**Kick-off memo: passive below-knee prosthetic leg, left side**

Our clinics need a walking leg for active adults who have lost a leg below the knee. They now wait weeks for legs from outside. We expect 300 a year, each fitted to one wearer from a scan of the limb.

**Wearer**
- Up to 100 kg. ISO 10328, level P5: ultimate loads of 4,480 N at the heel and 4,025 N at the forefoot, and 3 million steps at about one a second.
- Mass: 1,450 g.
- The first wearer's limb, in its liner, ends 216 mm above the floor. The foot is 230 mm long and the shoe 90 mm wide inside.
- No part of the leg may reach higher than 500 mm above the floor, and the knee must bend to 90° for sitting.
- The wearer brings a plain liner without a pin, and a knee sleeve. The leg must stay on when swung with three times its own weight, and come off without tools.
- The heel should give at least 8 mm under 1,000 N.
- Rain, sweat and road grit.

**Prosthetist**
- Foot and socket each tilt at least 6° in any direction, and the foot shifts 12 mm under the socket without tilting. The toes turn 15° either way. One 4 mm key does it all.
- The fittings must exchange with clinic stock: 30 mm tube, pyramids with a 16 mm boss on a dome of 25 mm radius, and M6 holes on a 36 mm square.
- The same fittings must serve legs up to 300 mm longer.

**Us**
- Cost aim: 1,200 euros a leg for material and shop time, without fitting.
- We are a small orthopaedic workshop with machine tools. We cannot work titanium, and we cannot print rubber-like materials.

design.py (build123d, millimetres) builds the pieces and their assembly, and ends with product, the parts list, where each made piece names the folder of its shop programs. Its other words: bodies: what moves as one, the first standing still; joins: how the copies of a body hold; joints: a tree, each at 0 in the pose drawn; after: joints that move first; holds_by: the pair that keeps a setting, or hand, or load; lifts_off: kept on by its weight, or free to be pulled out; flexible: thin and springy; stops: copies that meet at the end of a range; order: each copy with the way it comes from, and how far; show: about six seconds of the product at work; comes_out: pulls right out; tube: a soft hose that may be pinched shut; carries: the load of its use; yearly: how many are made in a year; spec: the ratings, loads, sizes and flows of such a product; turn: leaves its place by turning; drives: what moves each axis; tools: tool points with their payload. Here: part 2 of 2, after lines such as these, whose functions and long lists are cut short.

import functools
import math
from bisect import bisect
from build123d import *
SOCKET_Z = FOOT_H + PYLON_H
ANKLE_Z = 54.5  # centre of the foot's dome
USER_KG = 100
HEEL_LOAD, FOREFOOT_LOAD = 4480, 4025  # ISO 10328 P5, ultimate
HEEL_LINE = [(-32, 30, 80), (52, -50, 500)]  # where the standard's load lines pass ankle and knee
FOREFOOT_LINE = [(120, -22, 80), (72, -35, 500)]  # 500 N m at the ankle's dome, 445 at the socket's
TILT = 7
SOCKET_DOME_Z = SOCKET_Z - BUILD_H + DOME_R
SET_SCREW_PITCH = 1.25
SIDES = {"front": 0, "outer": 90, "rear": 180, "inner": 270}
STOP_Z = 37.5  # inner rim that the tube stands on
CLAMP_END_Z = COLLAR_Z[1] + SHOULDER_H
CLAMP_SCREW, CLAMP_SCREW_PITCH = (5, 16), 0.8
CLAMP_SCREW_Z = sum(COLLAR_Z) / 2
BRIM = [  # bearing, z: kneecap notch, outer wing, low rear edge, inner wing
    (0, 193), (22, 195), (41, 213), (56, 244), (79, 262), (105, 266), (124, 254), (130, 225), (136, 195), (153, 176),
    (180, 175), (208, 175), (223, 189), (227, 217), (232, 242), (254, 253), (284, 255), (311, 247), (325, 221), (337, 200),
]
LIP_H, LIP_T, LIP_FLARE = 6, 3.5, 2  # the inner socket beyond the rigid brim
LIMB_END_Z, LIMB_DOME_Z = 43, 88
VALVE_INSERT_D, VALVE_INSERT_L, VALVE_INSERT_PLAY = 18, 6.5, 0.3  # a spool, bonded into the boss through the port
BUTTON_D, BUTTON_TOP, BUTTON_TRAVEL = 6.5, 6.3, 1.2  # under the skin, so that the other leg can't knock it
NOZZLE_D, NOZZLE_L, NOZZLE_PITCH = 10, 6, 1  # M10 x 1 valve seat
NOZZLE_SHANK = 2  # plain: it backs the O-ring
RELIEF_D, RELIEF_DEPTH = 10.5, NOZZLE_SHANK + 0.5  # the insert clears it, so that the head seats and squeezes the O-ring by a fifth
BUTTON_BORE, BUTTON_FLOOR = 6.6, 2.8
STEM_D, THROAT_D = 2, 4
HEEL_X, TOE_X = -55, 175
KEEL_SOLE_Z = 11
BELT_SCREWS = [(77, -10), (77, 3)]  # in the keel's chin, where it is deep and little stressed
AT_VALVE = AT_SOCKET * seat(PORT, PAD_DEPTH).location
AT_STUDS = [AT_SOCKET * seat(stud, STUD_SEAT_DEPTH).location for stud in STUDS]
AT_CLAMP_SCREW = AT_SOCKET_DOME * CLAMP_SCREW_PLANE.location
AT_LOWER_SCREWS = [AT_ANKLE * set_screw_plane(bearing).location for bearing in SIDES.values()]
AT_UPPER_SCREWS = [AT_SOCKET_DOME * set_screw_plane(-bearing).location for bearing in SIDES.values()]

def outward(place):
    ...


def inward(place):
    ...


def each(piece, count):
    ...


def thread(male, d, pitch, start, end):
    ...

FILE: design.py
def on_line(line, z):
    ankle, knee = map(Vector, line)
    return list(ankle + (knee - ankle) * ((z - ankle.Z) / (knee.Z - ankle.Z)))


def up_line(line):
    return (Vector(line[1]) - Vector(line[0])).normalized()


SCREW_JOINTS = [f"{end} {side} screw" for end in ("ankle", "socket") for side in SIDES]
SET_SCREWS = list(zip(SCREW_JOINTS, each("Set screw", 8), AT_LOWER_SCREWS + AT_UPPER_SCREWS))
BACKED_OUT = -1260  # 3.5 turns free the boss for its whole tilt
RUN_IN, GIVEN_WAY = 940, -1200  # where two opposite screws bear on the boss at its full tilt
LOOSE = -360
TOE_OUT = 7


def run_in(k):
    """The joint values with set screw k run in: the opposite one is backed out, and the pyramid has tilted away."""
    joint = ("ankle", "socket")[k // 4] + (".tilt", ".lean")[k % 2]
    return {joint: TILT if k % 4 < 2 else -TILT, SCREW_JOINTS[k ^ 2]: GIVEN_WAY, SCREW_JOINTS[k]: RUN_IN}


UPRIGHT = {name: 0 for k in range(len(SCREW_JOINTS)) for name in run_in(k)}
# Hardened and tempered, the adapters yield at 1200 MPa. The ultimate forefoot load gives 570 MPa in the tube's stub, 650 in a pyramid's neck, and 18.5 kN on one set screw.
STAINLESS = {"material": "stainless steel 420", "finish": "#d9d9d9 stainless steel"}
ADAPTER_HRC = 44
WHITE_FOAM = {"material": "foam", "finish": "#f0f0f0 plastic"}
VALVE = "prosthetic expulsion valve with release button, M10 x 1, side vents, opens at 20 mbar"

# The leg is passive: it has no drive, supply, board or cable. Weight passes from the limb through both sockets,
# the upper pyramid, the clamp's inner rim, the tube, the lower pyramid and the keel to the heel wedge or the belting.
product = {
    "name": "Below-knee prosthetic leg",
    "yearly": 300,  # each with sockets of its own, shaped from the scan of one limb
    "pieces": {
        "Outer socket": {"folder": "outer_socket", "material": "PA12", "finish": "#5a7ea3 plastic"},
        "Inner socket": {"folder": "inner_socket", "material": "PA12", "finish": "#b52f32 plastic", "flexible": True},  # smoothed, which makes it airtight, and dyed
        "Anchor plate": {"folder": "anchor_plate", "material": "aluminium 6061-T6", "finish": "aluminium"},
        "Plate spacer": {"folder": "plate_spacer", "material": "aluminium 6061-T6", "finish": "aluminium"},
        "Locating stud": {"folder": "locating_stud", "material": "aluminium 6061-T6", "finish": "#7ea0c4 aluminium"},
        "Valve insert": {"folder": "valve_insert", "material": "stainless steel 303", "finish": "stainless steel", "threads": [thread(False, NOZZLE_D, NOZZLE_PITCH, (NOZZLE_D - RELIEF_D) / 2 - RELIEF_DEPTH, -VALVE_INSERT_L)]},
        "Socket pyramid": {"folder": "socket_pyramid", **STAINLESS},
        "Tube clamp": {"folder": "tube_clamp", **STAINLESS},
        "Tube adapter": {"folder": "tube_adapter", **STAINLESS},
        "Pylon tube": {"folder": "pylon_tube", "material": "aluminium 7075-T6", "finish": "#d9d9d9 aluminium"},  # 330 MPa of its 500 at the ultimate forefoot load
        "Foot pyramid": {"folder": "foot_pyramid", **STAINLESS},
        "Keel": {"folder": "keel", "material": "aluminium 7075-T6", "finish": "aluminium"},
        "Toe belting": {"folder": "toe_belting", "material": "fabric", "finish": "#a08c64 fabric"},  # three-ply rubberised canvas
        "Foot body": {"folder": "foot_body", **WHITE_FOAM},
        "Ankle cap": {"folder": "ankle_cap", "material": "rubber", "finish": WHITE_FOAM["finish"]},  # solid polyurethane, 60 Shore A
        "Heel wedge": {"folder": "heel_wedge", "material": "foam", "finish": "#e0cf9a plastic"},
        "Sole": {"folder": "sole", **WHITE_FOAM},
        "Bolt plug": {"folder": "bolt_plug", **WHITE_FOAM},
        "Valve body": {"bought": VALVE, "material": "aluminium", "finish": "aluminium", "grams": 4, "threads": [thread(True, NOZZLE_D, NOZZLE_PITCH, -NOZZLE_L, -NOZZLE_SHANK)]},
        "Valve button": {"bought": VALVE, "material": "stainless steel", "finish": "stainless steel", "grams": 1},
        "Valve seal": {"bought": "ORING 10x2"},
        "Set screw": {"bought": "ISO4026 M8x14", "finish": "zinc steel"},  # 15 N m and locker; after alignment, flush ones of 8, 10 or 12 mm replace those that stand proud
        "Clamp screw": {"bought": "ISO4762 M5x16", "finish": "zinc steel"},  # class 12.9, 9 N m and locker
        "Plate screw": {"bought": "ISO10642 M6x40", "finish": "zinc steel"},  # class 10.9, 10 N m and locker: 6.3 kN each, 145 MPa in its spacer; the ultimate forefoot load pulls 5.4 kN
        "Foot bolt": {"bought": "ISO4762 M10x25", "finish": "zinc steel"},  # class 10.9, 50 N m and locker: 25 kN
        "Foot washer": {"bought": "ISO7089 M10", "finish": "zinc steel"},  # 300 HV
        "Dowel": {"bought": "slotted spring pin ISO 8752 4 x 16, heavy duty, stainless", "material": "stainless spring steel 301", "finish": "stainless steel", "grams": 0.933},
        "Belting screw": {"bought": "ISO10642 M4x10", "finish": "zinc steel"},
    },
    "bodies": {
        "foot": ["Foot body-1"],
        "tube": ["Tube adapter-1", "Pylon tube-1"],
        "clamp": ["Tube clamp-1"],
        "clamp screw": ["Clamp screw-1"],
        **{name: [copy] for name, copy, _ in SET_SCREWS},
        "socket": [
            "Outer socket-1", "Inner socket-1", "Socket pyramid-1", *each("Plate screw", 4), *each("Plate spacer", 4), "Anchor plate-1", *each("Locating stud", 2),
            "Valve insert-1", "Valve body-1", "Valve seal-1",
        ],
        "button": ["Valve button-1"],
    },
    "joins": [
        ["Toe belting-1", "Keel-1", "glue"],  # rubber cement, besides the screws
        *[["Foot body-1", copy, "overmould"] for copy in ("Keel-1", "Toe belting-1")],
        ["Dowel-1", "Keel-1", "press"],
        *[["Ankle cap-1", copy, "glue"] for copy in ("Foot pyramid-1", "Foot body-1")],  # polyurethane sealant, all round the neck and the rim; it is slit to change the foot
        *[["Heel wedge-1", copy, "glue"] for copy in ("Foot body-1", "Keel-1", "Sole-1")],
        ["Sole-1", "Foot body-1", "glue"],
        ["Bolt plug-1", "Sole-1", "press"],
        ["Pylon tube-1", "Tube adapter-1", "glue"],  # epoxy, on the stub and its shoulder
        *[[copy, "Outer socket-1", "glue"] for copy in (*each("Plate spacer", 4), "Anchor plate-1", *each("Locating stud", 2))],  # epoxy
        ["Valve insert-1", "Inner socket-1", "glue"],  # epoxy
        ["Inner socket-1", "Outer socket-1", "glue"],  # polyurethane sealant, at the rib and the floor
    ],
    "joints": [  # heel and toes also bend at each step, in the wedge and the belting, and have no joint here
        # With its set screws backed out, a receiver only rests on its dome.
        {"name": "ankle", "type": "ball", "on": "foot", "moves": "tube", "at": [0, 0, ANKLE_Z], "axis": [0, 0, 1], "range": [-TILT, TILT], "lifts_off": True,
         "after": {name: BACKED_OUT for name in SCREW_JOINTS[:4]}, "holds_by": ["Set screw-1", "Foot pyramid-1"]},
        # The tube slides only to go in and out: in use it stands on the clamp's rim, and height is set by cutting it.
        {"name": "clamp", "type": "turn-slide", "range": {"slide": [0, CLAMP_END_Z - STOP_Z + 2], "turn": [-180, 180]}, "comes_out": True, "on": "tube", "moves": "clamp", "at": [0, 0, SOCKET_DOME_Z - CLAMP_SCREW_Z], "axis": [0, 0, 1],
         "after": {"clamp screw": LOOSE}, "holds_by": ["Tube clamp-1", "Pylon tube-1"]},
        {"name": "socket", "type": "ball", "on": "clamp", "moves": "socket", "at": [0, 0, SOCKET_DOME_Z], "axis": [0, 0, 1], "range": [-TILT, TILT], "lifts_off": True,
         "after": {name: BACKED_OUT for name in SCREW_JOINTS[4:]}, "holds_by": ["Set screw-5", "Socket pyramid-1"]},
        *[{"name": name, "type": "screw", "on": "tube" if name.startswith("ankle") else "clamp", "moves": name, "at": list(place.position), "axis": inward(place),
           "pitch": SET_SCREW_PITCH, "range": [-3600, RUN_IN], "comes_out": True, "after": {joint: at for joint, at in run_in(k).items() if joint != name}} for k, (name, _, place) in enumerate(SET_SCREWS)],
        {"name": "clamp screw", "type": "screw", "on": "clamp", "moves": "clamp screw", "at": list(AT_CLAMP_SCREW.position), "axis": inward(AT_CLAMP_SCREW), "pitch": CLAMP_SCREW_PITCH, "range": [21 * LOOSE, 0], "comes_out": True},
        {"name": "valve button", "type": "slide", "on": "socket", "moves": "button", "at": list(AT_VALVE.position), "axis": inward(AT_VALVE), "range": [0, BUTTON_TRAVEL]},
    ],
    "drives": [],
    "tools": [{"on": "Inner socket-1", "at": [0, 0, SOCKET_Z + LIMB_END_Z], "payload_kg": USER_KG}],
    "stops": [
        {"joint": "valve button", "at": 0, "between": ["Valve button-1", "Valve body-1"]},
        {"joint": "valve button", "at": BUTTON_TRAVEL, "between": ["Valve button-1", "Valve body-1"]},
    ],
    "order": [
        {"put": ["Keel-1"]},
        {"put": ["Toe belting-1"], "from": [0, 0, -1], "travel": 20},
        {"put": each("Belting screw", len(BELT_SCREWS)), "from": [0, 0, -1], "travel": 30},
        {"put": ["Foot body-1"], "from": [0, 0, -1], "travel": 100},  # poured round them in its mould
        {"put": ["Heel wedge-1"], "from": [0, 0, -1], "travel": 50},
        {"put": ["Sole-1"], "from": [0, 0, -1], "travel": 20},
        {"put": ["Dowel-1"], "from": [0, 0, 1], "travel": 25},
        {"put": ["Foot pyramid-1"], "from": [0, 0, 1], "travel": 30},
        {"group": "foot bolt", "steps": [
            {"put": ["Foot bolt-1"]},
            {"put": ["Foot washer-1"], "from": [0, 0, 1], "travel": 30},
        ]},
        {"put": ["@foot bolt"], "from": [0, 0, -1], "travel": 70},
        {"put": ["Bolt plug-1"], "from": [0, 0, -1], "travel": 20},
        {"put": ["Ankle cap-1"], "from": [0, 0, 1], "travel": 25},
        {"group": "pylon", "steps": [
            {"put": ["Tube adapter-1"]},
            {"put": ["Pylon tube-1"], "from": [0, 0, 1], "travel": 35},
        ]},
        {"put": ["@pylon"], "from": [0, 0, 1], "travel": 30},
        *[{"put": [copy], "from": outward(place), "travel": 20} for _, copy, place in SET_SCREWS[:4]],
        {"put": ["Tube clamp-1"], "from": [0, 0, 1], "travel": 45},
        {"put": ["Clamp screw-1"], "from": [0, -1, 0], "travel": 35},
        {"group": "socket", "steps": [
            {"put": ["Outer socket-1"]},
            {"put": each("Plate spacer", 4), "from": [0, 0, -1], "travel": 35},
            {"put": ["Anchor plate-1"], "from": [0, 0, 1], "travel": 260},
            {"put": ["Socket pyramid-1"], "from": [0, 0, -1], "travel": 20},
            {"put": each("Plate screw", 4), "from": [0, 0, -1], "travel": 50},
            {"put": ["Inner socket-1"], "from": [0, 0, 1], "travel": 260},  # its wings are pressed together, and spring out under the outer ones
            {"put": ["Valve insert-1"], "from": outward(AT_VALVE), "travel": 20},
            *[{"put": [copy], "from": outward(place), "travel": 20} for copy, place in zip(each("Locating stud", 2), AT_STUDS)],
            {"put": ["Valve seal-1"], "from": outward(AT_VALVE), "travel": 20},
            {"put": ["Valve body-1", "Valve button-1"], "from": outward(AT_VALVE), "travel": 30},
        ]},
        {"put": ["@socket"], "from": [0, 0, 1], "travel": 30},
        *[{"put": [copy], "from": outward(place), "travel": 20} for _, copy, place in SET_SCREWS[4:]],
    ],
    "show": [
        {"move": {**run_in(2), **run_in(6)}, "seconds": 1.2},
        {"move": {**run_in(0), **run_in(4)}, "seconds": 1.2},
        {"move": UPRIGHT, "seconds": 0.6},
        {"move": {**run_in(1), **run_in(7)}, "seconds": 0.6},
        {"move": {**UPRIGHT, "clamp screw": LOOSE}, "seconds": 0.5},
        {"move": {"clamp.turn": -4 * TOE_OUT, "clamp.slide": 10}, "seconds": 0.7},
        {"move": {"clamp.turn": -TOE_OUT, "clamp.slide": 0}, "seconds": 0.5},
        {"move": {"clamp screw": 0, "valve button": BUTTON_TRAVEL}, "seconds": 0.4},
        {"move": {"valve button": 0}, "seconds": 0.3},
    ],
    "carries": [{"on": ["Inner socket-1"], "newtons": 10 * USER_KG}],  # borne low in the cavity, on the pylon's axis, by a wearer who keeps the leg upright
    "spec": {
        "grams": 1450,
        "size": [TOE_X - HEEL_X, None, SOCKET_Z + max(z for _, z in BRIM) + LIP_H],
        "loads": [
            {"on": "Outer socket-1", "newtons": HEEL_LOAD, "way": list(-up_line(HEEL_LINE)), "at": on_line(HEEL_LINE, SOCKET_Z + LIMB_DOME_Z)},
            {"on": "Outer socket-1", "newtons": FOREFOOT_LOAD, "way": list(-up_line(FOREFOOT_LINE)), "at": on_line(FOREFOOT_LINE, SOCKET_Z + LIMB_DOME_Z)},
            {"on": "Keel-1", "newtons": FOREFOOT_LOAD, "way": list(up_line(FOREFOOT_LINE)), "at": on_line(FOREFOOT_LINE, KEEL_SOLE_Z)},  # it comes through sole, foam and belting
        ],
        "flows": [{
            "of": "air", "bar": 0.3, "bore": 0.8, "open": {"valve button": BUTTON_TRAVEL}, "shut": {"valve button": 0},
            "in": list((AT_VALVE * Pos(0, 0, BUTTON_FLOOR / 2) * Pos((STEM_D + THROAT_D) / 4, 0)).position), "out": list((AT_VALVE * Pos(0, 0, 1 - NOZZLE_L)).position),
        }],
    },
}
